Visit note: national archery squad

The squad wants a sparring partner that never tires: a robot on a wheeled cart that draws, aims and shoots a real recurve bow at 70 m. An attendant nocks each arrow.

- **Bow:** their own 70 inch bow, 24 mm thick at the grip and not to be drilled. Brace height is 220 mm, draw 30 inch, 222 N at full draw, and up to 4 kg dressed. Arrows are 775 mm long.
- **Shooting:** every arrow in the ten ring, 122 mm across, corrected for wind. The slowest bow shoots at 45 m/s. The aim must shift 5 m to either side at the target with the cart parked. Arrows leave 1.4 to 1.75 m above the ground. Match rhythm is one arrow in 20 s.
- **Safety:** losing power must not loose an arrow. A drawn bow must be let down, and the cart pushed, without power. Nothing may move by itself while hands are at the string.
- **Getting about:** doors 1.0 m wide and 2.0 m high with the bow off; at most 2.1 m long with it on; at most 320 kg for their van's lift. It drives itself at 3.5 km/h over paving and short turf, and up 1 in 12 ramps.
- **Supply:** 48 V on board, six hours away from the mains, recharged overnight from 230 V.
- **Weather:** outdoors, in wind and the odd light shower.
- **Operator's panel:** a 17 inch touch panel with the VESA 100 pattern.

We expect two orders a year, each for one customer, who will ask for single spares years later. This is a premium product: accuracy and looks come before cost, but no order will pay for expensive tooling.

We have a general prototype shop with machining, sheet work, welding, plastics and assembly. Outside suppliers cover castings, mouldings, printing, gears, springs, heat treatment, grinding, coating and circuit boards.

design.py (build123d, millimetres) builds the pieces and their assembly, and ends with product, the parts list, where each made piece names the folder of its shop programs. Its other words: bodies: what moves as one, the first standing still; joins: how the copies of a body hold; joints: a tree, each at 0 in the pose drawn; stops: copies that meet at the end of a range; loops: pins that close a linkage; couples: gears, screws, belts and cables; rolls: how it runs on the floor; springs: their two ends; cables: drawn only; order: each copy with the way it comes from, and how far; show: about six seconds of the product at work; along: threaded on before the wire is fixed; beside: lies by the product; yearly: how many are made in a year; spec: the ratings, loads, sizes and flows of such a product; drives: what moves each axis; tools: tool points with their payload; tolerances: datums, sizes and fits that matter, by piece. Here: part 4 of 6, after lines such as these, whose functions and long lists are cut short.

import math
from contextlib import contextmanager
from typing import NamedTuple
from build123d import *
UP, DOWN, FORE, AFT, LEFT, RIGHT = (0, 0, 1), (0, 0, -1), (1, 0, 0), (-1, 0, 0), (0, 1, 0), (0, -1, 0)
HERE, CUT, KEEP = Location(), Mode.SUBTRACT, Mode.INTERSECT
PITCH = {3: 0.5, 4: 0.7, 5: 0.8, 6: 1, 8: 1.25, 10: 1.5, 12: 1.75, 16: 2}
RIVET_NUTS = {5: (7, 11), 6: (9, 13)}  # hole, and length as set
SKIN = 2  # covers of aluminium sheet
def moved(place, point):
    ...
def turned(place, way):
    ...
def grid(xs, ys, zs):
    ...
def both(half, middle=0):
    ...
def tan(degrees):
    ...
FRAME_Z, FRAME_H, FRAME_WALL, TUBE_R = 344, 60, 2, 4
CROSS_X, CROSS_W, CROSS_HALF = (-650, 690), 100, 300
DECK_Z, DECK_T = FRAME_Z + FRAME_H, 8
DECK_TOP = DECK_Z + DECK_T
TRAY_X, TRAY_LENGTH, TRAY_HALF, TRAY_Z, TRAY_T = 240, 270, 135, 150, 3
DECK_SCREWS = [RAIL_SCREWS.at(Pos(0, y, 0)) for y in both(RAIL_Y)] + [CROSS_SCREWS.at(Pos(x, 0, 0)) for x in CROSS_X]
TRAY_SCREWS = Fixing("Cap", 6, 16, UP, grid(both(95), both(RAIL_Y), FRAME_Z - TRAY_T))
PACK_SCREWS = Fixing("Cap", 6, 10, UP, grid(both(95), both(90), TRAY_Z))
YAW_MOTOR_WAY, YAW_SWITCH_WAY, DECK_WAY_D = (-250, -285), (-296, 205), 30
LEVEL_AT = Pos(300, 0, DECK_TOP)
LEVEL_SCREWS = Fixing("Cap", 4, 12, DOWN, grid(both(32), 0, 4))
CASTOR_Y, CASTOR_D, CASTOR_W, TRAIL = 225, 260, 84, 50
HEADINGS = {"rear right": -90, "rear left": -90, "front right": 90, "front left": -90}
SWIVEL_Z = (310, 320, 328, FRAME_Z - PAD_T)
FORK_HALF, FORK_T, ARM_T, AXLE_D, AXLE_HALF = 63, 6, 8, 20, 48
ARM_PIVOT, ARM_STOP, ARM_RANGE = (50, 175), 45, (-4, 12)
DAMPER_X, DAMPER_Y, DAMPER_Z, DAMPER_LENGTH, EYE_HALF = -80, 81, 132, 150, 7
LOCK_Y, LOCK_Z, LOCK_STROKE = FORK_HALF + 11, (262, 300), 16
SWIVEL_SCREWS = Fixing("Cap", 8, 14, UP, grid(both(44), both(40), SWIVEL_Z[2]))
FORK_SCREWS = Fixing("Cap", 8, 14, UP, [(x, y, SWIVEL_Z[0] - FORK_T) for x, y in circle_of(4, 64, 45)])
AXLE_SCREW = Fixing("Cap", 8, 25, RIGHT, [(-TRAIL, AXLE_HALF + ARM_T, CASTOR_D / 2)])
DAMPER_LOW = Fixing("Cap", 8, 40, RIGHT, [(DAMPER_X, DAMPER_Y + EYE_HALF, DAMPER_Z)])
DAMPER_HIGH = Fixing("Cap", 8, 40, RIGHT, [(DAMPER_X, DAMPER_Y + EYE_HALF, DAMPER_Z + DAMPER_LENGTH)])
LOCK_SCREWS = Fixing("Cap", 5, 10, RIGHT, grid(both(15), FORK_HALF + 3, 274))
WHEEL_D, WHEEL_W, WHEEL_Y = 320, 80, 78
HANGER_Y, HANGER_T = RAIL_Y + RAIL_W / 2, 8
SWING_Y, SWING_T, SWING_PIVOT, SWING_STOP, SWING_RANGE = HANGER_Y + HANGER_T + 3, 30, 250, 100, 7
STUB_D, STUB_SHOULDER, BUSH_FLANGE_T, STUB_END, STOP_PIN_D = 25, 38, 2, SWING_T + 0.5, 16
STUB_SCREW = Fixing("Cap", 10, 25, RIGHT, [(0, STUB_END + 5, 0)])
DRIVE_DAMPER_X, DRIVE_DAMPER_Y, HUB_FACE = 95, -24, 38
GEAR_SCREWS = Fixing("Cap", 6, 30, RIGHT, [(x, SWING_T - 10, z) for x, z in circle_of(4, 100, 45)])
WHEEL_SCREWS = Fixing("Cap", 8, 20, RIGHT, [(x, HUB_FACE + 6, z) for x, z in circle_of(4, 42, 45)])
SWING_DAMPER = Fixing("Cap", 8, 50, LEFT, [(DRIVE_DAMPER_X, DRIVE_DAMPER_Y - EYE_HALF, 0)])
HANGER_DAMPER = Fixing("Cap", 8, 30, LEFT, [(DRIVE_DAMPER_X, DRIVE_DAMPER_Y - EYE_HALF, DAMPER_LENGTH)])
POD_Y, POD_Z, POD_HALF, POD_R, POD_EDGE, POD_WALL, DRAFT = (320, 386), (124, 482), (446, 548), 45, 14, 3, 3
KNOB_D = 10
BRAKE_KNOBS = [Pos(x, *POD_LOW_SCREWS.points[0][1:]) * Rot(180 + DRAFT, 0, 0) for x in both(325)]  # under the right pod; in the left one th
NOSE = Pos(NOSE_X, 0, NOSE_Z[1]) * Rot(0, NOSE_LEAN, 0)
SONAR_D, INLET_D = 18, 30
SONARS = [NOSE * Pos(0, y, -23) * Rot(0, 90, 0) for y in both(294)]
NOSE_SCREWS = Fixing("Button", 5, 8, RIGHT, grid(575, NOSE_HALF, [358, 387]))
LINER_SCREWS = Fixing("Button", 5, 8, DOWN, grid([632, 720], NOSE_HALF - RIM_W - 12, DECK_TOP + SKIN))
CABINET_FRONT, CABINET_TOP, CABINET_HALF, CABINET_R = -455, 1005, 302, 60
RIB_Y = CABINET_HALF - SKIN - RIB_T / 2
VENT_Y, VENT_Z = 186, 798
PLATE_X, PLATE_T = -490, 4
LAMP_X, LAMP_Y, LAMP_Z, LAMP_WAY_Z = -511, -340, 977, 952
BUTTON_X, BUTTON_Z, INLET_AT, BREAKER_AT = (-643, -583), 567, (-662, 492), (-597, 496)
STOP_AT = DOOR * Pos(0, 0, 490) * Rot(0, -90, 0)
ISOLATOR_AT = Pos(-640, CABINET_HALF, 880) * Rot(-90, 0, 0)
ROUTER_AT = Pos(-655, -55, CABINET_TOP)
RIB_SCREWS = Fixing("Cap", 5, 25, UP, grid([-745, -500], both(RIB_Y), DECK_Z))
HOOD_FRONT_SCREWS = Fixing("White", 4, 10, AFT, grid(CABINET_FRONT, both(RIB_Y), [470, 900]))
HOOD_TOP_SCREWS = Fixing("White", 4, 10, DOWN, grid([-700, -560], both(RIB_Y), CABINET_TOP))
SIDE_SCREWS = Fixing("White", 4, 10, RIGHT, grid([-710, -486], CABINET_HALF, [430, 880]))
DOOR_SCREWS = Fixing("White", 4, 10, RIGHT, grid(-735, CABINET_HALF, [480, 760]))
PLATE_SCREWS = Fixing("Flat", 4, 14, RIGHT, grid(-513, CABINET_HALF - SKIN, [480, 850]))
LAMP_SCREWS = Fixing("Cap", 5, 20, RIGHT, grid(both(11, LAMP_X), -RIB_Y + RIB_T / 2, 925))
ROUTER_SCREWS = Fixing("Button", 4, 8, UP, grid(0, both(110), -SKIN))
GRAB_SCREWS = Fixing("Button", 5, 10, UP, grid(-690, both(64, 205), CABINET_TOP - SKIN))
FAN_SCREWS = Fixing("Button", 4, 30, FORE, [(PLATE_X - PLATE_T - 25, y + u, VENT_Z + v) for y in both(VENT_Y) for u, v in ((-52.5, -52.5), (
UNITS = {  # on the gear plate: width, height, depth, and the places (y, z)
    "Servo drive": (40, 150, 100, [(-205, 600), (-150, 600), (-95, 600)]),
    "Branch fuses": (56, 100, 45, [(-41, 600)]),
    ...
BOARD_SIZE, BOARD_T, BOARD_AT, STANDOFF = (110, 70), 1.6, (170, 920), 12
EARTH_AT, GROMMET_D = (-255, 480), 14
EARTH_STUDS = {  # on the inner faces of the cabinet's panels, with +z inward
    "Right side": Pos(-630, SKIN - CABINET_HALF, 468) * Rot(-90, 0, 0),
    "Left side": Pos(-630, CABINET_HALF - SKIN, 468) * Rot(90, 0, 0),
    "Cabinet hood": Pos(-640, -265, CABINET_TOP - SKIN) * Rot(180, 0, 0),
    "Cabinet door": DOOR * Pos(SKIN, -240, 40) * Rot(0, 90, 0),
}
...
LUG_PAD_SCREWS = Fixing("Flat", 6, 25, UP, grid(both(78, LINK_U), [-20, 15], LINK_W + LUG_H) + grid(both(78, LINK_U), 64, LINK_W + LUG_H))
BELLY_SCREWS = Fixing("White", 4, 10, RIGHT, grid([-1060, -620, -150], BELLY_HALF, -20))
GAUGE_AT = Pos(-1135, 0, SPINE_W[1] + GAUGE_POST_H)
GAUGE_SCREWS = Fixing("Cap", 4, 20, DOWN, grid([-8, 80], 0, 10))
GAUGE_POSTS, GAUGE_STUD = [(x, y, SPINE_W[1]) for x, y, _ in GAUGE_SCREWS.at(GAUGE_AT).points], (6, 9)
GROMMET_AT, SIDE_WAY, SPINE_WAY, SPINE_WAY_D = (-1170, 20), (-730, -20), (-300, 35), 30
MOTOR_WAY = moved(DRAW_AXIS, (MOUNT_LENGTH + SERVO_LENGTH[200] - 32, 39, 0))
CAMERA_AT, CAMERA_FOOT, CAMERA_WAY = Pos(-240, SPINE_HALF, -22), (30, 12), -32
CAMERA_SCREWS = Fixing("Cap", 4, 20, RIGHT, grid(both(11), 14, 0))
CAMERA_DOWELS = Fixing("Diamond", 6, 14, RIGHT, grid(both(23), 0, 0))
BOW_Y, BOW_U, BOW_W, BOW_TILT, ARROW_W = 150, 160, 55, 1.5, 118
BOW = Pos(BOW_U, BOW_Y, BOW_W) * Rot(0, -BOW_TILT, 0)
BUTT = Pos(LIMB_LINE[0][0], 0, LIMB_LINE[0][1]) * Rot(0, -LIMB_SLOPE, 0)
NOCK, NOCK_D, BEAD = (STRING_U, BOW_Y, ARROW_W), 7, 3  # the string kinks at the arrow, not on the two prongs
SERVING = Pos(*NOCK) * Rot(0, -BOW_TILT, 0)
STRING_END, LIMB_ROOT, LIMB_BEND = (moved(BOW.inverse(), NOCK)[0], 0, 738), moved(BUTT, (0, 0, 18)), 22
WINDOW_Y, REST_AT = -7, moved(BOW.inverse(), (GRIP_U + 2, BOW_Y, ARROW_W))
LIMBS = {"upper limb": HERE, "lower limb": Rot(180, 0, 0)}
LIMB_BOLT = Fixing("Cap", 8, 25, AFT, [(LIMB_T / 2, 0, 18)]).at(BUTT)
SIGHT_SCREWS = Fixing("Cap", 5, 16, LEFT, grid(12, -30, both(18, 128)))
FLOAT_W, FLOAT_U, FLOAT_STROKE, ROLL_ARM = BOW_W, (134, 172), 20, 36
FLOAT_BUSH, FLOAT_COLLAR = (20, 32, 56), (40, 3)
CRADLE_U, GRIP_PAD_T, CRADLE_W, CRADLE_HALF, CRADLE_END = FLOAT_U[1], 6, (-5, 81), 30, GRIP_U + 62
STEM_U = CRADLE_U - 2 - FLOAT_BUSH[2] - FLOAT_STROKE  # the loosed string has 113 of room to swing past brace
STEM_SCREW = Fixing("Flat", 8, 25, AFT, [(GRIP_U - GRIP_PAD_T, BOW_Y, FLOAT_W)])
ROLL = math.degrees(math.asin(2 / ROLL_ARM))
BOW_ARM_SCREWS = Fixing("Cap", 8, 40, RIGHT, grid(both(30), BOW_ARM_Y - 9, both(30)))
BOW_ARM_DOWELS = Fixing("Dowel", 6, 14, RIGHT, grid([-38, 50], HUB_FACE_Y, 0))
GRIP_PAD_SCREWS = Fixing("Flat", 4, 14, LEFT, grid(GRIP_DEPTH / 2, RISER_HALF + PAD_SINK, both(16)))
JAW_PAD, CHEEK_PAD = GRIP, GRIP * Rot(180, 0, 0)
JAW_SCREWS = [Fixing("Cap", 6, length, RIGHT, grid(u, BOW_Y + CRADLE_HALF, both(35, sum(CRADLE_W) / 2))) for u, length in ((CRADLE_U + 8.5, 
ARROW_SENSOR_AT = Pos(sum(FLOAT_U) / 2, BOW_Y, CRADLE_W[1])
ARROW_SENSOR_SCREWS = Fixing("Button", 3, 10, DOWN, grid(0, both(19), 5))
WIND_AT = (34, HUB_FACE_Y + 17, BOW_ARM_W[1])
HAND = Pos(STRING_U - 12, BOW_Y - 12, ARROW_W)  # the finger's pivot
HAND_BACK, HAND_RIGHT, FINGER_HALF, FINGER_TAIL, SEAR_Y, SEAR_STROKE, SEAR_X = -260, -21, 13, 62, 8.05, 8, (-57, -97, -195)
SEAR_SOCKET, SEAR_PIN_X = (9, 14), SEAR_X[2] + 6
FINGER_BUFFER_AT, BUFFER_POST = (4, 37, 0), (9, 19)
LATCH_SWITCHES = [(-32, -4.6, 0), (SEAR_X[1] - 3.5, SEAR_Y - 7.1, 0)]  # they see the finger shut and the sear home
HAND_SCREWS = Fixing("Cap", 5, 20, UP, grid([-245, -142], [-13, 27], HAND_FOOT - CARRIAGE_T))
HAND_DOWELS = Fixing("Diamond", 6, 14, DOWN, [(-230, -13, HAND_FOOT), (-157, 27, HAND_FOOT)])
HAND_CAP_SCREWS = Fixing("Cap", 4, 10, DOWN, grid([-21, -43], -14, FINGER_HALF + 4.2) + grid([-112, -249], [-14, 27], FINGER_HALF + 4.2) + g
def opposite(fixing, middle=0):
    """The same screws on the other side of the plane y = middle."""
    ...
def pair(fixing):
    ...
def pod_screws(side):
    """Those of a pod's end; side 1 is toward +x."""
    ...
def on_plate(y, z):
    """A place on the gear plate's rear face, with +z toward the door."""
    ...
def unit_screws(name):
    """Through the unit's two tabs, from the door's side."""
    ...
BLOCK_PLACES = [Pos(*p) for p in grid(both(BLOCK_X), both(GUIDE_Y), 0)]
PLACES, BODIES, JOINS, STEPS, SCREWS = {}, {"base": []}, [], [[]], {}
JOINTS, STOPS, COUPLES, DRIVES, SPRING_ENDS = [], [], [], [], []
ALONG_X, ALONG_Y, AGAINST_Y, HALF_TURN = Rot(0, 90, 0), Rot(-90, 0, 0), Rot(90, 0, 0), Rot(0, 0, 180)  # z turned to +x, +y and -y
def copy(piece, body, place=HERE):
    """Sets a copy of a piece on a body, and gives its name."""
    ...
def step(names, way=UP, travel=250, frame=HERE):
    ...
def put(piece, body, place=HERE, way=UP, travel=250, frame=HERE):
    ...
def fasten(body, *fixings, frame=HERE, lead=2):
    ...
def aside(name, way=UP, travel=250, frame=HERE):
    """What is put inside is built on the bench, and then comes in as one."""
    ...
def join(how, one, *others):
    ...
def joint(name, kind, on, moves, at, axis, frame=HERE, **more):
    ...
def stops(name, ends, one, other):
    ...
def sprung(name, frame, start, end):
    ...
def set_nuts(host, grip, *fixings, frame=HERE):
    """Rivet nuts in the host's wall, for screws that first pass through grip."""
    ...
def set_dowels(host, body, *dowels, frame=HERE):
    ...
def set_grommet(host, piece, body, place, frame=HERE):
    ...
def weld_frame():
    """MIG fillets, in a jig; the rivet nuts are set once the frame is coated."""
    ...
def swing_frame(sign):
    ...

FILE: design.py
def fit_drive(side, sign, hanger):
    arm, wheel = f"{side} swing arm", f"{side} wheel"
    frame, pivot = swing_frame(sign), Pos(SWING_PIVOT, 0, 0)
    upright = Pos(0, sign * SWING_Y, WHEEL_D / 2) * Rot(0, 0, 90 - sign * 90)
    with aside(arm, LEFT, 300, frame):
        lever = put("Swing arm", arm, frame=frame)
        pin = put("Swing stop", arm, Pos(SWING_PIVOT - SWING_STOP, HANGER_Y - SWING_Y, 0) * ALONG_Y, RIGHT, 50, frame)
        join("press", lever, pin, put("Swing bush", arm, pivot * ALONG_Y, RIGHT, 40, frame))
        motor = step([copy("Gearmotor", arm, upright), copy("Gearmotor flange", wheel, frame)], RIGHT, 60, frame)
        fasten(arm, GEAR_SCREWS, frame=frame)
    put("Shaft washer", "base", pivot * Pos(0, STUB_END, 0), LEFT, 40, frame)
    fasten("base", STUB_SCREW, frame=frame * pivot)
    spring_copy = put("Drive damper", "base", Pos(DRIVE_DAMPER_X, sign * (SWING_Y + DRIVE_DAMPER_Y), WHEEL_D / 2) * Rot(0, 0, 90 + sign * 90), (0, -sign, 0), 60)
    fasten(arm, SWING_DAMPER, frame=frame)
    fasten("base", HANGER_DAMPER.at(Pos(0, SWING_Y, WHEEL_D / 2)) if sign > 0 else opposite(HANGER_DAMPER.at(Pos(0, SWING_Y, WHEEL_D / 2))))
    tyre_copy = step([copy("Drive rim", wheel, frame), copy("Drive tyre", wheel, frame * Pos(0, WHEEL_Y, 0))], LEFT, 200, frame)[1]
    fasten(wheel, WHEEL_SCREWS, frame=frame)
    centre = Pos(0, sign * SWING_Y, WHEEL_D / 2)
    joint(arm, "hinge", "base", arm, (SWING_PIVOT, sign * SWING_T / 2, 0), LEFT, centre, range=both(SWING_RANGE))
    joint(wheel, "hinge", arm, wheel, (0, 0, 0), LEFT, centre)
    stops(arm, both(SWING_RANGE), pin, hanger)
    sprung(spring_copy, centre, (arm, (DRIVE_DAMPER_X, sign * DRIVE_DAMPER_Y, 0)), ("base", (DRIVE_DAMPER_X, sign * DRIVE_DAMPER_Y, DAMPER_LENGTH)))
    DRIVES.append({"joint": wheel, "by": motor, "rated": 29, "peak": 70, "speed": 400, "brake": True})  # 1.27 N m x 25 x 0.92
    return [wheel, tyre_copy]


def fit_castor(name, plate):
    fork, arm, wheel, lock = (f"{name} {part}" for part in ("fork", "arm", "wheel", "lock"))
    frame, (u, z), sign = plate * Rot(0, 0, HEADINGS[name]), ARM_PIVOT, -HEADINGS[name] // 90
    axle = frame * Pos(-TRAIL, 0, CASTOR_D / 2)
    step([copy("Swivel plate", "base", plate), copy("Swivel race", fork, frame)], DOWN)
    fasten("base", SWIVEL_SCREWS, frame=plate)
    with aside(fork, DOWN):
        fork_copy = put("Right fork", fork, frame=frame)
        join("weld", fork_copy, put("Left fork", fork, HERE, LEFT, frame=frame))  # MIG butt seam, ground flush on top
    fasten(fork, FORK_SCREWS, frame=frame)
    side_on = frame * Rot(0, 0, 90 - sign * 90)
    case, bolt, lever = step([copy("Swivel lock", fork, side_on), copy("Lock pin", lock, side_on), copy("Lock lever", lock, side_on)], LEFT, 40, side_on)
    fasten(fork, LOCK_SCREWS, frame=side_on)
    with aside(arm, DOWN, 250):
        step([copy("Castor rim", wheel, axle), copy("Castor tyre", wheel, axle)])
        put("Castor axle", arm, HERE, LEFT, 110, axle)
        put("Castor arm", arm, HERE, LEFT, 40, frame)
        put("Castor arm", arm, Pos(0, -2 * AXLE_HALF - ARM_T, 0), RIGHT, 40, frame)
        fasten(arm, *pair(AXLE_SCREW), frame=frame)
    for side, turn in ((1, ALONG_Y), (-1, AGAINST_Y)):
        pins = step([copy("Castor pivot", arm, frame * Pos(u, side * (FORK_HALF + 0.2), h) * turn) for h in (z, z + ARM_STOP)], (0, side, 0), 30, frame)
        spring_copy = put("Castor damper", fork, Pos(DAMPER_X, side * DAMPER_Y, DAMPER_Z) * Rot(0, 0, 90 - side * 90), (0, side, 0), 40, frame)
        sprung(spring_copy, frame, (arm, (DAMPER_X, side * DAMPER_Y, DAMPER_Z)), (fork, (DAMPER_X, side * DAMPER_Y, DAMPER_Z + DAMPER_LENGTH)))
    fasten(arm, *pair(DAMPER_LOW), frame=frame)
    fasten(fork, *pair(DAMPER_HIGH), frame=frame)
    for side, turn in ((1, AGAINST_Y), (-1, ALONG_Y)):
        put("Damper nut", fork, Pos(DAMPER_X, side * (FORK_HALF - FORK_T), DAMPER_Z + DAMPER_LENGTH) * turn, (0, -side, 0), 12, frame)
    joint(f"{name} swivel", "hinge", "base", fork, (0, 0, SWIVEL_Z[1]), UP, frame)
    joint(arm, "hinge", fork, arm, (u, 0, z), LEFT, frame, range=ARM_RANGE)
    joint(wheel, "hinge", arm, wheel, (0, 0, 0), LEFT, axle)
    stops(arm, ARM_RANGE, pins[1], fork_copy)
    joint(lock, "slide", fork, lock, (0, LOCK_Y, sum(LOCK_Z) / 2), UP, side_on, range=[0, LOCK_STROKE], holds_by=[case, bolt])
    stops(lock, [0], bolt, case)
    stops(lock, [LOCK_STROKE], lever, case)


def fit_slide(name, slide, frame, bed, on, carriage, x, motor, newtons):
    """Rails, screw and motor of a slide on its bed, which is on the body on; the carriage stands at x. Gives the saddle and its two buffers."""
    spindle, axis = f"{name} screw", Pos(0, 0, SCREW_Z)
    at, end = frame * Pos(x, 0, 0), frame * Pos(-slide.span, 0, 0)
    blocks = BLOCK_PLACES if len(slide.rails) > 1 else [Pos(0, GUIDE_Y, 0)]
    *end_dowels, datum = slide.seat_dowels()
    set_dowels(bed, on, datum, frame=frame)
    for place in slide.rail_places():
        put(f"{name.title()} rail", on, place, UP, 60, frame)
        fasten(on, slide.rail_screws(), frame=frame * place)
    step([copy("Guide block", carriage, at * b) for b in blocks], FORE, 75 - x, frame)
    set_dowels(bed, on, *end_dowels, frame=frame)
    put("Limit switch", on, Pos(*slide.limit_at(LIMIT_FACE)) * Rot(180, 0, 0), UP, 30, frame)
    put("Limit switch nut", on, Pos(*slide.limit_at()), UP, 20, frame)
    with aside(spindle, UP, 100, frame):
        screw_copy, nut = step([copy(f"{name.title()} ball screw", spindle, frame * axis), copy("Ball nut", carriage, at)], UP, 60, frame)
        put("Nut housing", carriage, HERE, AFT, slide.span + x + 50, at)
        fasten(carriage, NUT_SCREWS, frame=at)
        mount = step([copy("Motor mount", on, frame), copy("Mount spindle", spindle, frame * axis)], FORE, 70, frame)[0]
        mount_buffer = put("Buffer", on, Pos(0, 0, BUFFER_Z) * ALONG_X, AFT, 4, frame)
        join("glue", mount, mount_buffer)
        coupling = put("Coupling", spindle, axis, FORE, 70, frame)
        release = [copy("Let-down lever", on, frame)] if slide is DRAW_SLIDE else []
        case, shaft, *_ = step([copy(motor, on, frame), copy(f"{motor} shaft", spindle, frame * axis), *release], FORE, 50, frame)
        join("clamp", coupling, screw_copy, shaft)
        fasten(on, SERVO_SCREWS, frame=frame)
        inner = step([copy("End bearing outer", on, end * Pos(-8, 0, SCREW_Z) * ALONG_X), copy("End bearing inner", spindle, end * Pos(-8, 0, SCREW_Z) * ALONG_X)], AFT, 30, frame)[1]
        join("press", inner, screw_copy)
        end_block = put("End block", on, HERE, AFT, 30, end)
        end_buffer = put("Buffer", on, Pos(0, 0, BUFFER_Z) * Rot(0, -90, 0), FORE, 4, end)
        join("glue", end_block, end_buffer)
        put("Home switch", on, Pos(0, *SWITCH_AT) * Rot(0, -90, 0), AFT, 30, end)
        put("Home switch nut", on, Pos(-END_T, *SWITCH_AT) * Rot(0, -90, 0), AFT, 20, end)
    fasten(on, *slide.seat_screws()[:2], frame=frame)
    saddle = put("Saddle" if len(blocks) > 1 else "Yaw slider", carriage, HERE, UP, 80, at)
    fasten(carriage, HOUSING_SCREWS, *(BLOCK_SCREWS.at(b) for b in blocks), frame=at)
    if len(blocks) > 1:
        set_dowels(saddle, carriage, EAR_DOWELS, frame=at)
    joint(spindle, "hinge", on, spindle, (12, 0, SCREW_Z), FORE, frame)
    COUPLES.append({"follows": spindle, "drive": carriage, "ratio": -360 / LEAD, "between": [screw_copy, nut], "unit": True})
    DRIVES.append({"joint": carriage, "by": [case, shaft], "rated": newtons, "peak": 2.5 * newtons, "speed": 150, "brake": True})
    return saddle, end_buffer, mount_buffer


def fit_cartridge(name, frame, housing, eye, magnet=False):
    """A pivot's shaft and bearings, into the housing."""
    far, near = -RETAINER[1] - BEARING[2], -BORE_DEPTH
    with aside(name, LEFT, 100, frame):
        shaft = put("Pivot shaft", eye, frame=frame)
        if magnet:
            join("glue", shaft, put("Encoder magnet", eye, HERE, RIGHT, 20, frame))
        for y in (near, far):
            step([copy("Pivot bearing outer", housing, frame * Pos(0, y, 0) * ALONG_Y), copy("Pivot bearing inner", eye, frame * Pos(0, y, 0) * ALONG_Y)], LEFT, 140, frame)
            if y == near:
                put("Inner spacer", eye, Pos(0, near + BEARING[2], 0), LEFT, 130, frame)
                put("Outer spacer", housing, Pos(0, near + BEARING[2], 0), LEFT, 130, frame)
        put("Distance ring", eye, Pos(0, -RETAINER[1], 0), LEFT, 80, frame)
    put("Retainer", housing, HERE, LEFT, 80, frame)
    fasten(housing, RETAINER_SCREWS, frame=frame)


def fit_eye(frame):
    """The link's top. Its bearing tilts, and floats along its bore: the link only lifts the beam, and the head alone points it."""
    at = frame * Pos(0, EYE_SPACER - BORE_DEPTH, 0) * ALONG_Y
    with aside("top cartridge", LEFT, 100, frame):
        put("Pivot shaft", "beam", frame=frame)
        put("Eye spacer", "beam", Pos(0, -BORE_DEPTH, 0), LEFT, 140, frame)
        step([copy("Eye bearing outer", "link", at), copy("Eye bearing inner", "beam", at)], LEFT, 120, frame)
        put("Eye spacer", "beam", Pos(0, PIVOT_GAP - EYE_SPACER, 0), LEFT, 100, frame)
    put("Retainer", "link", HERE, LEFT, 80, frame)
    fasten("link", RETAINER_SCREWS, frame=frame)


def close_pivot(frame, eye):
    put("Shaft washer", eye, Pos(0, PIVOT_GAP + SHAFT_SEAT, 0), LEFT, 60, frame)
    fasten(eye, SHAFT_SCREW, frame=frame)


def fit_deck():
    deck = put("Deck", "base")
    fasten("base", *DECK_SCREWS)
    set_grommet(deck, "Ring grommet", "base", Pos(*LOOM_AT, DECK_TOP))
    for way in (PITCH_CABLE_AT, YAW_MOTOR_WAY, YAW_SWITCH_WAY):
        set_grommet(deck, "Deck grommet", "base", Pos(*way, DECK_TOP))
    with aside("tail"):
        floor = put("Cabinet floor", "base")
        join("weld", floor, put("Tail skirt", "base", way=DOWN))  # TIG, ground flush
        set_grommet(floor, "Cable entry", "base", HERE)
    step([copy("Cabinet rib", "base", Pos(0, y, 0)) for y in both(RIB_Y)])
    fasten("base", RIB_SCREWS, lead=150)
    fasten("base", EARTH_SCREW)


def fit_table():
    for name, x in zip(("rear pack", "front pack"), both(TRAY_X)):
        with aside(name, DOWN, 300):
            put("Battery tray", "base", Pos(x, 0, 0))
            put("Battery", "base", Pos(x, 0, 0))
            fasten("base", PACK_SCREWS, frame=Pos(x, 0, 0))
        fasten("base", TRAY_SCREWS, frame=Pos(x, 0, 0))
    put("Level sensor", "base", LEVEL_AT)
    fasten("base", LEVEL_SCREWS, frame=LEVEL_AT)
    fit_slide("yaw", YAW_SLIDE, YAW_AXIS, "Deck-1", "base", "yaw slider", -YAW_SLIDE.span / 2, "Servo 200 W", 700)  # 0.64 N m x 2 pi x 0.9 / 5 mm
    join("press", "Yaw slider-1", put("Yaw pin", "yaw slider", Pos(YAW_X - YAW_LEVER, 0, TABLE_TOP - 33), travel=40))
    put("Yaw hood", "base", YAW_AXIS)
    fasten("base", YAW_SLIDE.hood_screws(), frame=YAW_AXIS)
    set_dowels("Deck-1", "base", RING_DOWELS, frame=YAW)
    put("Ring seat", "base", YAW)
    step([copy("Yaw ring outer", "base", YAW), copy("Yaw ring inner", "table", YAW)])
    fasten("base", RING_OUTER_SCREWS, frame=YAW)
    put("Ring hub", "table", YAW)
    with aside("table"):
        set_grommet(put("Table", "table"), "Table grommet", "table", Pos(*PITCH_CABLE_AT, TABLE_Z) * Rot(180, 0, 0))
        step([copy("Slide pad", "table", Pos(x, y, 0)) for x, y, _ in SLIDE_PAD_SCREWS.points], DOWN)
        fasten("table", SLIDE_PAD_SCREWS)
    fasten("table", RING_INNER_SCREWS, frame=YAW)
    carriage = Pos(FOOT.position.X, 0, TABLE_TOP)
    fit_slide("pitch", PITCH_SLIDE, PITCH_AXIS, "Table-1", "table", "link foot", FOOT.position.X - PITCH_AXIS.position.X, "Servo 400 W", 1400)  # 1.27 N m
    put("Pitch hood", "table", PITCH_AXIS)
    fasten("table", PITCH_SLIDE.hood_screws(), frame=PITCH_AXIS)
    plate = put("Foot plate", "link foot", carriage)
    put("Foot pointer", "link foot", carriage)
    fasten("link foot", EAR_SCREWS, POINTER_SCREW, frame=carriage)
    set_dowels(plate, "link foot", LUG_DOWELS, frame=FOOT)
    put("Lug", "link foot", FOOT)
    fasten("link foot", LUG_SCREWS, frame=FOOT)


def fit_column():
    set_dowels("Table-1", "table", COLUMN_DOWELS)
    with aside("column"):
        join("weld", put("Column core", "table"), put("Column foot", "table", way=DOWN), put("Column top", "table"))  # TIG
    fasten("table", COLUMN_SCREWS)
    put("Front cover", "table", way=FORE, travel=300)
    fasten("table", *pair(FRONT_COVER_SCREWS))
    put("Collar", "table", travel=850)
    set_dowels("Column top-1", "table", HEAD_DOWELS, frame=HEAD)
    put("Column cap", "table")
    with aside("head"):
        put("Head", "table", HEAD)
        put("Pivot encoder", "table", HEAD, LEFT, 100)
        fasten("table", ENCODER_SCREWS, frame=HEAD)
        fit_cartridge("head cartridge", HEAD, "table", "beam", magnet=True)
    fasten("table", HEAD_SCREWS, frame=HEAD)
    middle = Pos(0, COLUMN_Y, 0)
    with aside("rear shroud", AFT):
        join("glue", put("Rear shroud", "table"), *(put("Seam strip", "table", Pos(0, y, 0), FORE) for y in (COLUMN_Y - COLUMN_HALF + SKIN, COLUMN_Y + COLUMN_HALF - 2 * SKIN)))
    with aside("front shroud", FORE):
        put("Front shroud", "table")
        step([copy("Handle", "table", FACE * Pos(0, y, HANDLE_Z) * ALONG_X * Rot(0, 0, 90)) for y in both(HANDLE_Y)], FORE)
        put("Handle plate", "table", HERE, AFT, 200, FACE)
        fasten("table", HANDLE_SCREWS, frame=FACE)
    fasten("table", *(g for f in (*SHROUD_TOP_SCREWS.values(), *SHROUD_LOW_SCREWS.values()) for g in pair(f)), frame=middle)


def fit_release(frame, carriage):
    """At 222 N of draw the finger's tail presses on the sear with 45 N; the solenoid's 40 N meets about 23 N of friction and spring.
    Without power the sear stays forward. To load, the attendant shuts the finger round the string, and it clicks in behind the sear unpowered."""
    sear_line = Pos(0, SEAR_Y, 0)
    with aside("hand", UP, 100, frame):
        hand = put("Hand", "carriage", frame=frame)
        pin = put("Finger pin", "carriage", Pos(0, 0, FINGER_HALF + 4.2 - 40), UP, 50, frame)
        join("press", hand, pin)
        buffer = put("Finger buffer", "carriage", Pos(*FINGER_BUFFER_AT) * ALONG_X, FORE, 20, frame)
        put("Buffer nut", "carriage", Pos(BUFFER_POST[1], *FINGER_BUFFER_AT[1:]) * ALONG_X, FORE, 35, frame)
        for x, y, z in LATCH_SWITCHES:
            put("Latch switch", "carriage", Pos(x, y, z) * AGAINST_Y, RIGHT, 25, frame)
            put("Latch switch nut", "carriage", Pos(x, HAND_RIGHT, z) * AGAINST_Y, RIGHT, 20, frame)
        finger = put("Finger", "finger", HERE, UP, 50, frame)
        with aside("sear", AFT, 220, frame):
            sear = put("Sear", "sear", sear_line, frame=frame)
            spring_copy = put("Sear spring", "carriage", sear_line * Pos(HAND_BACK + 20, 0, 0) * ALONG_X, AFT, 70, frame)
            solenoid = step([copy("Solenoid", "carriage", frame * sear_line), copy("Plunger", "sear", frame * sear_line)], AFT, 70, frame)
            join("press", sear, put("Sear pin", "sear", Pos(SEAR_PIN_X, SEAR_Y, -6), UP, 20, frame))
        put("Hand cap", "carriage", HERE, UP, 30, frame)
        fasten("carriage", HAND_CAP_SCREWS, frame=frame)
        with aside("hand plate", DOWN, 30, carriage):
            set_dowels(put("Hand plate", "carriage", frame=carriage), "carriage", HAND_DOWELS, frame=frame)
        fasten("carriage", HAND_SCREWS, frame=frame)
    fasten("carriage", EAR_SCREWS, frame=carriage)
    joint("sear", "slide", "carriage", "sear", (-80, SEAR_Y, 0), AFT, frame, range=[0, SEAR_STROKE])
    joint("finger", "hinge", "carriage", "finger", (0, 0, 0), DOWN, frame, range=[0, 90], after={"sear": SEAR_STROKE}, holds_by="load")
    stops("sear", [0], sear, hand)
    stops("sear", [SEAR_STROKE], solenoid[1], solenoid[0])
    stops("finger", [0], finger, hand)
    stops("finger", [90], finger, buffer)
    sprung(spring_copy, frame * sear_line, ("carriage", (HAND_BACK + 20, 0, 0)), ("sear", (SEAR_X[2], 0, 0)))
    DRIVES.append({"joint": "sear", "by": solenoid, "rated": 40, "peak": 60, "speed": 400})


def fit_beam():
    draw, carriage = BEAM * DRAW_AXIS, BEAM * Pos(CARRIAGE_U, 0, SPINE_W[1])
    with aside("beam", LEFT, 90):
        spine = put("Spine", "beam", BEAM)
        for y in both(SPINE_WAY[1]):
            set_grommet(spine, "Loom grommet", "beam", Pos(SPINE_WAY[0], y, SPINE_W[0]) * Rot(180, 0, 0), BEAM)
        set_grommet(spine, "Motor grommet", "beam", Pos(*MOTOR_WAY), BEAM)
        put("Hub", "beam", HERE, FORE, 150, BEAM)
        set_dowels("Hub-1", "beam", TONGUE_DOWELS, frame=BEAM)
        fasten("beam", TONGUE_SCREWS, frame=BEAM)
        fasten("beam", *RIM_SCREWS, frame=BEAM * HUB_RIM)
        pad = put("Lug pad", "beam", HERE, DOWN, frame=BEAM)
        fasten("beam", LUG_PAD_SCREWS, frame=BEAM)
        saddle, *buffers = fit_slide("draw", DRAW_SLIDE, draw, spine, "beam", "carriage", DRAW_AXIS.position.X - CARRIAGE_U, "Servo 200 W", 700)
        for end, buffer in zip(DRAW_RANGE, buffers):
            stops("carriage", [end], saddle, buffer)
        step([copy("Gauge post", "beam", BEAM * Pos(*post)) for post in GAUGE_POSTS], UP, 20, BEAM)
        for way, y, trim in ((LEFT, 0, SPINE_HALF + SKIN), (RIGHT, -2 * SPINE_HALF - SKIN, -BELLY_HALF)):
            join("glue", put("Slot strip", "beam", Pos(0, y, 0), way, frame=BEAM), put("Slot trim", "beam", Pos(0, trim, 0), way, frame=BEAM))
        with aside("right belly", RIGHT):
            cover = put("Right belly", "beam", BEAM)
            set_grommet(cover, "Grommet", "beam", Pos(GROMMET_AT[0], -BELLY_HALF, GROMMET_AT[1]) * AGAINST_Y, BEAM)
        put("Left belly", "beam", BEAM, LEFT)
        fasten("beam", *pair(BELLY_SCREWS), frame=BEAM)
        set_dowels(spine, "beam", CAMERA_DOWELS, frame=BEAM * CAMERA_AT)
        put("Camera", "beam", CAMERA_AT, LEFT, 50, BEAM)
        fasten("beam", CAMERA_SCREWS, frame=BEAM * CAMERA_AT)
        set_grommet(spine, "Spine grommet", "beam", Pos(SIDE_WAY[0], BELLY_HALF, SIDE_WAY[1]) * ALONG_Y, BEAM)
        join("glue", cover, put("Tail plug", "beam", HERE, AFT, 60, BEAM))
        set_dowels(pad, "beam", LUG_DOWELS, frame=BEAM * TOP_LUG)
        put("Lug", "beam", TOP_LUG, DOWN, frame=BEAM)
        fasten("beam", LUG_SCREWS, frame=BEAM * TOP_LUG)
        put("Draw hood", "beam", HERE, frame=draw)
        fasten("beam", DRAW_SLIDE.hood_screws(), frame=draw)
        step([copy("Inclinometer", "beam", BEAM * GAUGE_AT), copy("Inclinometer face", "beam", BEAM * GAUGE_AT)], frame=BEAM)
        fasten("beam", GAUGE_SCREWS, frame=BEAM * GAUGE_AT, lead=55)
        fit_release(BEAM * HAND, carriage)
    close_pivot(BEAM * Pos(0, HEAD_Y, 0), "beam")
    with aside("link", RIGHT, 200):
        link = put("Link", "link", LINK)
        fit_cartridge("foot cartridge", LINK, "link", "link foot")
        fit_eye(LINK * Pos(0, 0, LINK_LENGTH))
        fasten("link", *RIM_SCREWS, frame=LINK * LINK_RIM)
        join("glue", link, put("Link disc", "link", LINK, RIGHT, 30))
        put("Link plug", "link", LINK * Pos(0, -HOUSING_W, LINK_LENGTH) * AGAINST_Y, RIGHT, 30)
    close_pivot(FOOT, "link foot")
    close_pivot(BEAM * TOP_LUG, "beam")


def fit_bow():
    axis = BEAM * Pos(0, BOW_Y, FLOAT_W)
    set_dowels("Hub-1", "beam", BOW_ARM_DOWELS, frame=BEAM)
    arm = put("Bow arm", "beam", BEAM, LEFT)
    fasten("beam", BOW_ARM_SCREWS, frame=BEAM)
    put("Wind sensor", "beam", Pos(*WIND_AT), UP, 40, BEAM)
    put("Arrow sensor", "beam", ARROW_SENSOR_AT, UP, 40, BEAM)
    fasten("beam", ARROW_SENSOR_SCREWS, frame=BEAM * ARROW_SENSOR_AT)
    bush_copy = put("Float bush", "beam", HERE, AFT, 50, axis)
    join("glue", arm, bush_copy)  # retaining compound
    spring_copy = put("Float spring", "beam", Pos(STEM_U, 0, 0) * ALONG_X, AFT, 60, axis)
    stem = put("Float stem", "bow", HERE, AFT, 100, axis)
    with aside("cradle", FORE, 80, BEAM):
        cradle = put("Cradle", "bow", BEAM)
        pin = put("Roll pin", "bow", Pos(CRADLE_U, 0, -ROLL_ARM), AFT, 30, axis)
        join("glue", cradle, pin)  # retaining compound
    fasten("bow", STEM_SCREW, frame=BEAM)
    put("Grip pad", "bow", CHEEK_PAD, FORE, 80, BEAM)
    fasten("bow", GRIP_PAD_SCREWS, frame=BEAM * CHEEK_PAD)
    frame = BEAM * BOW
    with aside("bow", FORE, 80, BEAM):
        riser = put("Riser", "bow", frame)
        join("glue", riser, put("Arrow rest", "bow", frame * Pos(*REST_AT), LEFT, 30))  # self-adhesive
        put("Sight", "bow", frame, RIGHT, 40)
        fasten("bow", SIGHT_SCREWS, frame=frame)
    with aside("jaw", LEFT, 40):
        put("Jaw", "bow", BEAM)
        put("Grip pad", "bow", JAW_PAD, RIGHT, 40, BEAM)
        fasten("bow", GRIP_PAD_SCREWS, frame=BEAM * JAW_PAD)
    fasten("bow", *JAW_SCREWS, frame=BEAM)
    for name, turn in LIMBS.items():
        limb = put("Limb", name, HERE, turned(BUTT, FORE), 40, frame * turn)
        fasten("bow", LIMB_BOLT, frame=frame * turn)
        joint(name, "hinge", "bow", name, LIMB_ROOT, RIGHT, frame * turn, range=[0, LIMB_BEND], flexes=limb)
    STEPS[-1].append({"put": [copy("Nocking point", "nocking point", BEAM * SERVING)], "in_place": "tied"})
    joint("string", "hinge", "upper limb", "nocking point", STRING_END, LEFT, frame, slack=True)
    joint("float", "turn-slide", "beam", "bow", (FLOAT_U[1] - 10, 0, 0), FORE, axis, range={"slide": [0, FLOAT_STROKE], "turn": both(ROLL)}, after={"float.slide": FLOAT_STROKE}, holds_by=[pin, arm])
    stops("float.slide", [0], cradle, arm)
    stops("float.slide", [FLOAT_STROKE], stem, bush_copy)
    stops("float.turn", both(ROLL), pin, arm)
    sprung(spring_copy, axis, ("bow", (STEM_U, 0, 0)), ("beam", (FLOAT_U[0] - FLOAT_COLLAR[1], 0, 0)))


def fit_earth(panel, frame, wall):
    join("press", panel, put("Earth stud", "base", Pos(0, 0, -wall), DOWN, 20, frame))
    put("Earth nut", "base", HERE, UP, 20, frame)

def fit_cabinet():
    """Hood and side panels are bedded on the ribs in a sealant that stays soft."""
    with aside("gear plate", AFT, 400):
        plate = put("Gear plate", "base")
        board = on_plate(*BOARD_AT) * Pos(0, 0, STANDOFF - PLATE_T)
        join("press", plate, *step([copy("Standoff", "base", board * Pos(x, y, -STANDOFF)) for x, y, _ in BOARD_SCREWS.points], FORE, 20))
        fit_earth(plate, on_plate(*EARTH_AT), PLATE_T)
        for name, (*_, places) in UNITS.items():
            for place in places:
                put(name, "base", on_plate(*place), AFT, 50)
                fasten("base", unit_screws(name), frame=on_plate(*place))
        step([copy("Fan", "base", Pos(PLATE_X - PLATE_T, y, VENT_Z) * HALF_TURN) for y in both(VENT_Y)], AFT, 50)
        fasten("base", FAN_SCREWS)
        put("Release board", "base", board, AFT, 50)
        fasten("base", BOARD_SCREWS, frame=board)
    fasten("base", *pair(PLATE_SCREWS))
    with aside("left side", LEFT):
        fit_earth(put("Left side", "base"), EARTH_STUDS["Left side"], SKIN)
        put("Isolator", "base", ISOLATOR_AT, LEFT, 60)
        put("Inlet nut", "base", ISOLATOR_AT * Pos(0, 0, -SKIN), RIGHT, 60)
    with aside("right side", RIGHT):
        side = put("Right side", "base")
        put("Switch plate", "base", way=RIGHT)
        for x, name in zip(BUTTON_X, ("Key switch", "Reset button")):
            put(name, "base", Pos(x, -CABINET_HALF - SKIN, BUTTON_Z) * AGAINST_Y, RIGHT, 60)
            put("Switch nut", "base", Pos(x, SKIN - CABINET_HALF, BUTTON_Z) * AGAINST_Y, LEFT, 60)
        inlet = put("Mains inlet", "base", INLET, RIGHT, 50)
        put("Inlet nut", "base", INLET * Pos(0, 0, -SKIN), LEFT, 50)
        fit_earth(side, EARTH_STUDS["Right side"], SKIN)
        join("snap", side, put("Breaker", "base", Pos(BREAKER_AT[0], -CABINET_HALF, BREAKER_AT[1]) * AGAINST_Y, RIGHT, 50))
    fasten("base", *pair(SIDE_SCREWS))
    put("Lamp bracket", "base", way=RIGHT)
    fasten("base", LAMP_SCREWS)
    lamp = Pos(LAMP_X, LAMP_Y, LAMP_Z)
    step([copy("Stack light", "base", lamp), *(copy(f"{colour} tier", "base", lamp * Pos(0, 0, 395 + 38 * k)) for k, colour in enumerate(("Green", "Amber", "Red")))], UP, 30)
    with aside("cabinet hood", UP, 620):
        fit_earth(put("Cabinet hood", "base"), EARTH_STUDS["Cabinet hood"], SKIN)
        put("Router", "base", ROUTER_AT)
        put("Grab handle", "base", Pos(GRAB_SCREWS.points[0][0], sum(y for _, y, _ in GRAB_SCREWS.points) / 2, CABINET_TOP))
        fasten("base", ROUTER_SCREWS.at(ROUTER_AT), GRAB_SCREWS)
    fasten("base", HOOD_FRONT_SCREWS, HOOD_TOP_SCREWS)
    with aside("door", AFT):
        fit_earth(put("Cabinet door", "base"), EARTH_STUDS["Cabinet door"], SKIN)
        put("Stop button", "base", HERE, UP, 60, STOP_AT)
        put("Switch nut", "base", Pos(0, 0, -SKIN), DOWN, 60, STOP_AT)
    fasten("base", *pair(DOOR_SCREWS))
    return inlet


def fit_covers():
    for side, sign in (("Left", 1), ("Right", -1)):
        place = Pos(0, sign * COVER_Y, 0)
        with aside(f"{side} table cover", UP, 120):
            put(f"{side} cover", "table")
            with aside(f"{side} hump"):
                wall = sign * (COVER_INNER + 2.5) - 1.5 + 1.5 * sign
                join("glue", put(f"{side} hump", "table", place), put("Hump lens", "table", Pos(0, wall, 0), DOWN, 80))
            fasten("table", HUMP_SCREWS, frame=place)
    fasten("table", *pair(COVER_SCREWS))
    put("Nose liner", "base", way=FORE, travel=350)
    fasten("base", *pair(LINER_SCREWS))
    with aside("nose", FORE, 350):
        skirt = put("Nose skirt", "base")
        join("weld", put("Nose rim", "base"), skirt)  # TIG, ground flush; the back stays open for strip and sonars
        join("glue", skirt, put("Light strip", "base", way=DOWN))
        step([copy("Sonar", "base", s) for s in SONARS], FORE, 30, NOSE)
        step([copy("Sonar nut", "base", s * Pos(0, 0, -SKIN)) for s in SONARS], AFT, 20, NOSE)
    fasten("base", *pair(NOSE_SCREWS))
    with aside("post"):
        post = put("Post", "base")
        join("weld", post, put("Post foot", "base", way=DOWN))  # MIG
        join("press", post, put("Post plug", "base", Pos(POST_X, POST_Y, POST_TOP)))
        set_grommet(post, "Post grommet", "base", Pos(POST_WAY_X, POST_FACE, POST_WAY_Z) * ALONG_Y)
        set_nuts(post, CLIP_T, CLIP_SCREWS, frame=CLIP_AT)
    fasten("base", POST_FOOT_SCREWS)
    with aside("quiver", LEFT):
        tube = put("Quiver tube", "base", QUIVER)
        join("glue", tube, put("Quiver clip", "base", CLIP_AT, turned(QUIVER, UP), 400), put("Quiver cuff", "base", Pos(0, 0, QUIVER_Z[1]), UP, 100, QUIVER))
        foam = put("Quiver foam", "base", Pos(0, 0, QUIVER_Z[0] + 10), DOWN, 50, QUIVER)
        join("glue", tube, foam)
        join("press", tube, put("Quiver plug", "base", Pos(0, 0, QUIVER_Z[0]), DOWN, 30, QUIVER))
        for spot in ARROWS_AT:
            place = QUIVER * Pos(*spot, QUIVER_Z[0])
            join("press", foam, step([copy("Arrow", "base", place), copy("Fletching", "base", place)], UP, 620, QUIVER)[0])
    fasten("base", CLIP_SCREWS, frame=CLIP_AT)
    with aside("console", LEFT):
        put("Console shell", "base", CONSOLE)
        with aside("screen", DOWN, 80, CONSOLE):
            put("Touch screen", "base", CONSOLE)
            for name, place in (*CONSOLE_BUTTONS.items(), ("Enable button", SECOND_ENABLE)):
                put(name, "base", HERE, UP, 40, CONSOLE * place)
                put("Switch nut", "base", Pos(0, 0, -BEZEL_T), DOWN, 40, CONSOLE * place)
        fasten("base", SHELL_SCREWS, frame=CONSOLE)
        put("Console bracket", "base", way=turned(CONSOLE, UP))
        fasten("base", VESA_SCREWS, frame=CONSOLE)
    fasten("base", POST_TOP_SCREWS, lead=POST[1])
    for side, frame in (("left", HERE), ("right", HALF_TURN)):
        with aside(f"{side} pod", LEFT, 100, frame):
            pod = put("Pod", "base", frame)
            join("glue", put("Pod window", "base", HERE, LEFT, 20, frame), pod, put("Pod panel", "base", HERE, LEFT, 20, frame))
            for knob in BRAKE_KNOBS * (side == "right"):
                put("Brake knob", "base", HERE, UP, 20, frame * knob)
                put("Knob nut", "base", Pos(0, 0, -POD_WALL) * Rot(180, 0, 0), DOWN, 20, frame * knob)
        fasten("base", *pod_screws(1), *pod_screws(-1), frame=frame)


def drawn(pull):
    rest, nock = (Vector(moved(BOW.inverse() * Pos(-back, 0, 0), NOCK)) for back in (0, pull))
    pose = {"carriage": pull}
    for limb, turn in LIMBS.items():
        end = lambda bend: Vector(moved(turn * Pos(*LIMB_ROOT) * Rot(0, -bend, 0), Vector(STRING_END) - Vector(LIMB_ROOT)))
        pose[limb] = min((k / 20 for k in range(20 * LIMB_BEND)), key=lambda bend: abs((end(bend) - nock).length - (end(0) - rest).length))
        if turn is HERE:
            pose["string"] = round((rest - end(0)).get_angle(nock - end(pose[limb])) + pose[limb], 2)
    return pose


INLET = Pos(INLET_AT[0], -CABINET_HALF, INLET_AT[1]) * AGAINST_Y
REEL = Pos(-40, -545, 0)


def build():
    weld_frame()
    fit_deck()
    wheels = [fit_drive("right", -1, "Drive hanger-1"), fit_drive("left", 1, "Drive hanger-2")]
    for end, x in zip(("rear", "front"), CROSS_X):
        for side, sign in (("right", -1), ("left", 1)):
            fit_castor(f"{end} {side}", Pos(x, sign * CASTOR_Y, 0))
    fit_table()
    inlet = fit_cabinet()
    fit_column()
    fit_beam()
    fit_covers()
    fit_bow()
    join("press", inlet, put("Mains plug", "base", INLET, RIGHT, 40))  # plugged in by hand, and held by its contacts
    put("Mains reel", "base", REEL, RIGHT)
    reach = YAW_LEVER * tan(YAW_RANGE)
    foot, lean = ([f(e) - f(ELEVATION) for e in ELEVATION_RANGE] for f in (foot_at, lean_at))
    joint("yaw", "hinge", "base", "table", (YAW_X, 0, RING_Z + RING[2] / 2), UP, range=both(YAW_RANGE))
    joint("yaw slider", "slide", "base", "yaw slider", (-YAW_SLIDE.span / 2, GUIDE_Y, 12), FORE, YAW_AXIS, range=both(round(reach)))
    joint("link foot", "slide", "table", "link foot", (FOOT.position.X, GUIDE_Y, TABLE_TOP + 12), FORE, range=[round(v, 1) for v in foot])
    joint("link", "hinge", "link foot", "link", (0, -HOUSING_W / 2, 0), RIGHT, FOOT, range=[round(v, 1) for v in lean])
    joint("pitch", "hinge", "table", "beam", (0, -HOUSING_W / 2, 0), RIGHT, HEAD, range=[round(e - ELEVATION, 1) for e in ELEVATION_RANGE])
    joint("carriage", "slide", "beam", "carriage", (CARRIAGE_U, GUIDE_Y, SPINE_W[1] + 12), AFT, BEAM, range=DRAW_RANGE)
    return wheels


DRIVE_WHEELS = build()


# ---------------------------------------------------------------- parts lists
PLATE, SHEET, STEEL = "aluminium 6061-T6", "aluminium 5052-H32", "mild steel S235"
WHITE, BLACK = "white paint", "black paint"
MADE = {
    (STEEL, BLACK): ["Cross beam", "Long rail", "Outrigger", "Loom bar", "Castor pad", "Drive hanger", "Pod bracket A", "Pod bracket B", "Nose bracket", "Left fork", "Right fork", "Castor arm"],
    ("structural steel S355", BLACK): ["Swing stub"],
    (PLATE, BLACK): ["Deck", "Swing arm", "Cabinet rib", "End block", "Saddle", "Table", "Column core", "Column foot", "Column top", "Foot plate", "Spine", "Hand plate", "Hand cap", "Bow arm", "Cradle", "Jaw"],
    (SHEET, BLACK): ["Battery tray", "Switch plate", "Yaw hood", "Pitch hood", "Slot strip"],
    ("steel C45", "zinc steel"): ["Castor axle", "Shaft washer"],
    ("ABS", "white plastic"): ["Pod", "Pod panel", "Console shell", "Slot trim"],
    ("acrylic", "black plastic"): ["Pod window", "Hump lens"],
    (SHEET, WHITE): ["Nose skirt", "Nose rim", "Nose liner", "Tail skirt", "Cabinet floor", "Cabinet hood", "Left side", "Right side", "Cabinet door", "Draw hood", "Left cover", "Right cover", "Front cover", "Front shroud", "Rear shroud", "Left belly", "Right belly"],
    (SHEET, "aluminium"): ["Gear plate", "Handle plate", "Foot pointer"],
    ("FR4", "green plastic"): ["Release board"],
    (PLATE, WHITE): ["Lamp bracket", "Quiver tube", "Column cap", "Head", "Lug", "Link", "Hub", "Lug pad"],
    (STEEL, WHITE): ["Post", "Post foot", "Console bracket"],
    ("PA12", "white plastic"): ["Quiver clip"],
    ("PA12", "black plastic"): ["Quiver cuff", "Collar"],
    ("foam", "light grey plastic"): ["Quiver foam"],
    (PLATE, "aluminium"): ["Yaw slider", "Ring seat", "Ring hub", "Retainer", "Hand", "Gauge post"],
    ("acetal (POM)", "black plastic"): ["Slide pad"],
    ("PA12", WHITE): ["Left hump", "Right hump", "Link disc", "Tail plug"],
    ("ABS", "black plastic"): ["Seam strip"],
    ("alloy steel 42CrMo4", "steel"): ["Pivot shaft"],
    ("steel C45", "steel"): ["Inner spacer", "Outer spacer", "Distance ring", "Eye spacer", "Float stem"],
    ("alloy steel 42CrMo4", "blackened steel"): ["Finger", "Sear", "Roll pin"],
    ("spring steel", "steel"): ["Sear spring", "Float spring"],
    ("acetal (POM)", "white plastic"): ["Grip pad"],
}
GROMMETS = {  # hole and wall
    "Grommet": (GROMMET_D, SKIN), "Post grommet": (POST_WAY_D, FRAME_WALL), "Spine grommet": (GROMMET_D, SPINE_WALL + 2 * SKIN), "Loom grommet": (SPINE_WAY_D, SPINE_WALL),
    "Deck grommet": (DECK_WAY_D, DECK_T), "Ring grommet": (LOOM_WAY_D, DECK_T), "Table grommet": (TABLE_WAY_D, TABLE_T), "Motor grommet": (SPINE_WAY_D, SPINE_WALL - SPINE_STOCK),
}
SHOULDERS = {"Castor pivot": (10, 7.2, 8, 8)}  # shoulder and thread, each with its length; it is ordered to length
CLOSE_HOLES = {"Deck": (MOUNT_DOWELS.at(YAW_AXIS), 0.05), **dict.fromkeys(("Foot plate", "Hand plate"), (EAR_DOWELS, 0.08))}  # two pin holes in one bushed jig plate, and their position zone


def bought(name, finish, grams, material="steel", **more):
    return {"bought": name, "finish": finish, "grams": grams, "material": material, **more}


def thread(d, start, end, male=False, pitch=None):
    return {"male": male, "d": d, "pitch": pitch or PITCH[d], "from": tuple(start), "to": tuple(end)}


def threads(fixing, grip):
    """The tapped holes of a bought unit, for screws that first pass through grip."""
    return [thread(fixing.d, Vector(p) + Vector(fixing.way) * grip, Vector(p) + Vector(fixing.way) * (fixing.length + 1)) for p in fixing.points]


SWIVEL, CASTOR_WHEEL, DRIVE_WHEEL = "sealed castor swivel bearing, 90 mm, with top plate", "wheel 260 x 84, rubber tyre, ball bearings for a 20 mm axle", "drive wheel 320 x 80, foam-filled rubber tyre"
GEARMOTOR = "brushless gear motor 48 V 400 W, planetary 25:1, with encoder and 2 N m spring brake with hand release, IP54"
GUIDE = "linear guide size 15, rail and ball blocks with double seals and long-term lubrication units"
BALL_SCREW = "ball screw 16 x 5, machined ends, preloaded flange nut with wipers and long-term lubrication unit"
MOUNT = "fixed bearing unit 12 mm with motor bracket for a 60 mm flange and dowel holes"
SERVO = "servo motor 48 V {} W with brake and 23-bit absolute encoder, IP54"
YAW_RING, PIVOT_BEARING = "crossed-roller bearing RU124, sealed", "angular-contact ball bearing 7205, sealed"
EYE_BEARING = "self-aligning ball bearing 2205, sealed"
LOCK, LIGHT, GAUGE, ARROW = "lever-action locking plunger 10 mm, latching in and out", "LED stack light 24 V 3 W on a pole, IP54", "digital inclinometer 24 V with serial output, IP54", "carbon arrow with vanes and nock"
SOLENOID = "tubular pull solenoid 24 V 40 W, 40 N at 8 mm, plunger with cross hole, IP54"
BUTTON_THREAD = [thread(22, (0, 0, 0), (0, 0, -16), True, 1)]
BOUGHT = {
    "Battery": bought("LiFePO4 battery pack 48 V 21 Ah with protection circuit, thermistor and a 40 A fuse at its socket, IP65", BLACK, 14000, threads=threads(PACK_SCREWS, TRAY_T)),
    "Level sensor": bought("two-axis tilt sensor 24 V", "black plastic", 120, "aluminium"),
    "Swivel plate": bought(SWIVEL, "blackened steel", 900),
    "Swivel race": bought(SWIVEL, "blackened steel", 380, threads=threads(FORK_SCREWS, FORK_T)),
    "Castor rim": bought(CASTOR_WHEEL, "white plastic", 900, "PA6"),
    "Castor tyre": bought(CASTOR_WHEEL, "black rubber", 1500, "rubber"),
    "Castor damper": bought("coil-over shock absorber, 160 mm open, 40 mm stroke, spring 12 N/mm with 2 mm preload, with eye sleeves", "steel", 290),
    "Drive damper": bought("coil-over shock absorber, 170 mm open, 45 mm stroke, spring 24.5 N/mm with 10 mm preload, with eye sleeves", "dark grey steel", 380),
    "Swivel lock": bought(LOCK, "zinc steel", 110),
    "Lock pin": bought(LOCK, "zinc steel", 50),
    "Lock lever": bought(LOCK, "#a01828 plastic", 20, "PVC"),
    "Swing bush": bought("flanged self-lubricating bronze bush 25 x 32 x 32", "bronze", 90, "bronze"),
    "Float bush": bought("sealed ball guide bush for stroke and turning, 20 x 32 x 56, with collar", "steel", 190),
    **{name: bought(f"shoulder screw {d} x {length}, M{m} x {run}", "blackened steel", round(d * d * (length + 2 * d) / 150), threads=[thread(m, (0, 0, -length), (0, 0, -length - run), True)]) for name, (d, length, m, run) in SHOULDERS.items()},
    "Gearmotor": bought(GEARMOTOR, BLACK, 4600, threads=threads(GEAR_SCREWS, SWING_T - 10)),
    "Gearmotor flange": bought(GEARMOTOR, "steel", 900, threads=threads(WHEEL_SCREWS, 6)),
    "Drive rim": bought(DRIVE_WHEEL, "grey paint", 1400, "aluminium"),
    "Drive tyre": bought(DRIVE_WHEEL, "black rubber", 2400, "rubber"),
    "Brake knob": bought("turn-to-lock pull knob M10 x 1 with Bowden cable", "chrome", 50, threads=[thread(KNOB_D, (0, 0, 0), (0, 0, -16), True, 1)]),
    **{name: {"bought": "ISO4035 M10x1"} for name in ("Knob nut", "Buffer nut")},
    **{f"{name} rail": bought(GUIDE, "steel", round(1.45 * s.rail)) for name, s in (("Yaw", YAW_SLIDE), ("Pitch", PITCH_SLIDE), ("Draw", DRAW_SLIDE))},
    **{f"{name} ball screw": bought(BALL_SCREW, "steel", round(1.35 * s.span + 50), threads=[thread(12, (25, 0, 0), (36, 0, 0), True, 1)]) for name, s in (("Yaw", YAW_SLIDE), ("Pitch", PITCH_SLIDE), ("Draw", DRAW_SLIDE))},
    "Guide block": bought(GUIDE, "steel", 180, threads=threads(BLOCK_SCREWS, WING_Z - GUIDE_H)),
    "Ball nut": bought(BALL_SCREW, "steel", 170),
    "Nut housing": bought("nut housing DSG16H", "aluminium", 150, "aluminium", threads=threads(NUT_SCREWS, NUT_FLANGE_T) + threads(HOUSING_SCREWS, 8)),
    "Motor mount": bought(MOUNT, BLACK, 700, "aluminium", threads=threads(SERVO_SCREWS, 7) + threads(HOOD_SCREWS.at(Pos(12, 0, 0)), SKIN)),
    "Mount spindle": bought(MOUNT, "steel", 110, threads=[thread(12, (25, 0, 0), (33, 0, 0), pitch=1)]),
    "Coupling": bought("disc coupling 30 x 35 with clamp hubs, bores 10 and 14", "aluminium", 50, "aluminium"),
    **{f"Servo {watts} W": bought(SERVO.format(watts), BLACK, grams) for watts, grams in ((200, 1250), (400, 1700))},
    **{f"Servo {watts} W shaft": bought(SERVO.format(watts), "steel", 80) for watts in (200, 400)},
    "Let-down lever": bought(SERVO.format(200), "red paint", 50),
    "End bearing outer": {"bought": "BEARING 6000"},
    "End bearing inner": {"bought": "BEARING 6000"},
    "Buffer": {"bought": "FOOT 10x3"},
    "Finger buffer": bought("miniature hydraulic buffer M10 x 1, 8 mm stroke, 4 J, to 6 m/s", "blackened steel", 18, threads=[thread(10, (0, 0, 4), (0, 0, 42), True, 1)]),
    "Latch switch": bought("inductive proximity switch M5 x 0.5, 24 V, 1.5 mm", "steel", 5, threads=[thread(5, (0, 0, 0), (0, 0, 24), True, 0.5)]),
    "Latch switch nut": {"bought": "ISO4035 M5x0.5"},
    "Arrow sensor": bought("flat photoelectric sensor 24 V, PNP, background suppressed beyond 45 mm", "black plastic", 6, "ABS"),
    "Sear pin": {"bought": "ISO2338 3x12"},
    "Home switch nut": {"bought": "ISO4035 M12x1"},
    "Home switch": bought("inductive proximity switch M12 x 1, flush, 24 V, 6 mm on all metals", "steel", 25, threads=[thread(SWITCH_D, (0, 0, 0), (0, 0, 24), True, 1)]),
    "Limit switch nut": {"bought": "ISO4035 M8x1"},
    "Limit switch": bought("inductive proximity switch M8 x 1, flush, 24 V, 2 mm on all metals, normally closed", "steel", 12, threads=[thread(LIMIT_D, (0, 0, 0), (0, 0, 24), True, LIMIT_PITCH)]),
    "Yaw pin": {"bought": "ISO2338 16x32"},
    "Finger pin": {"bought": "ISO2338 6x40"},
    "Swing stop": {"bought": "ISO2338 16x40"},
    **{f"Dowel {size}": {"bought": f"ISO2338 {size}"} for size in ("4x8", "6x14", "6x28")},
    "Diamond pin": bought("diamond locating pin DIN 6321 form C, 6 g6 x 7, shank 4 n6, hardened", "steel", 1.4),
    "Damper nut": {"bought": "ISO7040 M8"},
    **{f"Rivet nut M{d}": bought(f"knurled rivet nut M{d}, flush head", "zinc steel", {5: 1.5, 6: 3}[d], threads=[thread(d, (0, 0, -4), (0, 0, -length))]) for d, (_, length) in RIVET_NUTS.items()},
    "Link plug": {"bought": "ISO4026 M8x12"},
    "Earth stud": {"bought": "STUD M4x12"},
    "Earth nut": bought("nut M4 with captive toothed lock washer", "zinc steel", 0.9, threads=[thread(4, (0, 0, 0), (0, 0, 3.2))]),
    "Standoff": {"bought": "STANDOFF M3x12"},
    "Yaw ring outer": bought(YAW_RING, "steel", 1500),
    "Yaw ring inner": bought(YAW_RING, "steel", 1100, threads=threads(RING_INNER_SCREWS, TABLE_TOP - RING_Z - RING[2])),
    "Pivot bearing outer": bought(PIVOT_BEARING, "steel", 90),
    "Pivot bearing inner": bought(PIVOT_BEARING, "steel", 40),
    "Eye bearing outer": bought(EYE_BEARING, "steel", 110),
    "Eye bearing inner": bought(EYE_BEARING, "steel", 50),
    "Pivot encoder": bought("absolute magnetic angle encoder, 14 bit, 24 V, piloted flange", "black plastic", 25, "aluminium", threads=threads(ENCODER_SCREWS, HOUSING_W - WELL[1])),  # it checks the pitch servo's finer encoder
    "Encoder magnet": bought("diametric magnet 6 x 2.5 in a brass carrier with a 12 mm spigot", "brass", 9, "brass"),
    "Handle": bought("bow handle, 160 mm, M6", "black plastic", 70, "PA6-GF30", threads=[thread(6, p, (*p[:2], 12)) for p in grid(0, both(HANDLE_PITCH / 2), 0)]),
    "Grab handle": bought("bow handle, 128 mm, M5", "chrome", 90, "aluminium", threads=[thread(5, p, (*p[:2], 12)) for p in grid(0, both(64), 0)]),
    **{name: bought(what, "grey plastic", grams, "ABS") for name, what, grams in (
        ("Servo drive", "servo drive 48 V 12 A, 30 A peak, with safe torque off, brake output and dynamic braking when unpowered", 600), ("Wheel drive", "two-channel brushless motor drive 48 V, 2 x 30 A, with safe torque off and brake outputs", 700),
        ("Charger", "potted battery charger 230 V to 48 V 8 A, IP65", 1500), ("Computer", "fanless industrial computer 24 V 40 W with field bus and inputs", 1500), ("Contactor", "DC contactor 48 V 100 A, coil 24 V", 400),
        ("Safety relay", "configurable two-channel safety relay 24 V with a stop circuit and two enabling circuits", 200), ("Converter", "DC converter 48 V to 24 V 240 W with remote on/off", 450),
        ("Fuse holder", "covered fuse holder 58 V with a 63 A main fuse, two 10 A branch fuses and a return bar", 250),
        ("Branch fuses", "covered fuse block 58 V with one 32 A and three 16 A fuses and a return bar", 180), ("Logic fuses", "covered fuse block 24 V with fuses of 5, 3, 1 and 1 A and a return bar", 80))},
    "Fan": bought("fan 120 x 25, 24 V 3 W, IP55, with finger guard and filter mat", "black plastic", 160, "PBT-GF30"),
    "Key switch": bought("key switch 22 mm, 24 V", "chrome", 50, threads=BUTTON_THREAD),
    "Reset button": bought("push button 22 mm, 24 V", "#701818 plastic", 35, "PA6", threads=BUTTON_THREAD),
    "Stop button": bought("emergency stop button 22 mm, two channels", "red plastic", 60, "PA6", threads=BUTTON_THREAD),
    "Enable button": bought("enabling button 22 mm, hold to run, two channels", "black plastic", 45, "PA6", threads=BUTTON_THREAD),
    "Shoot button": bought("push button 22 mm, 24 V 3 A", "yellow plastic", 35, "PA6", threads=BUTTON_THREAD),
    "Isolator": bought("rotary battery isolator switch 48 V 150 A, M30 x 1, IP65", "red plastic", 180, "PA6", threads=[thread(INLET_D, (0, 0, 0), (0, 0, -20), True, 1)]),
    **{name: bought(f"panel nut M{d} x 1", "black plastic", 2, "PA6", threads=[thread(d, (0, 0, 0), (0, 0, -5), pitch=1)]) for name, d in (("Switch nut", 22), ("Sonar nut", SONAR_D), ("Inlet nut", INLET_D))},
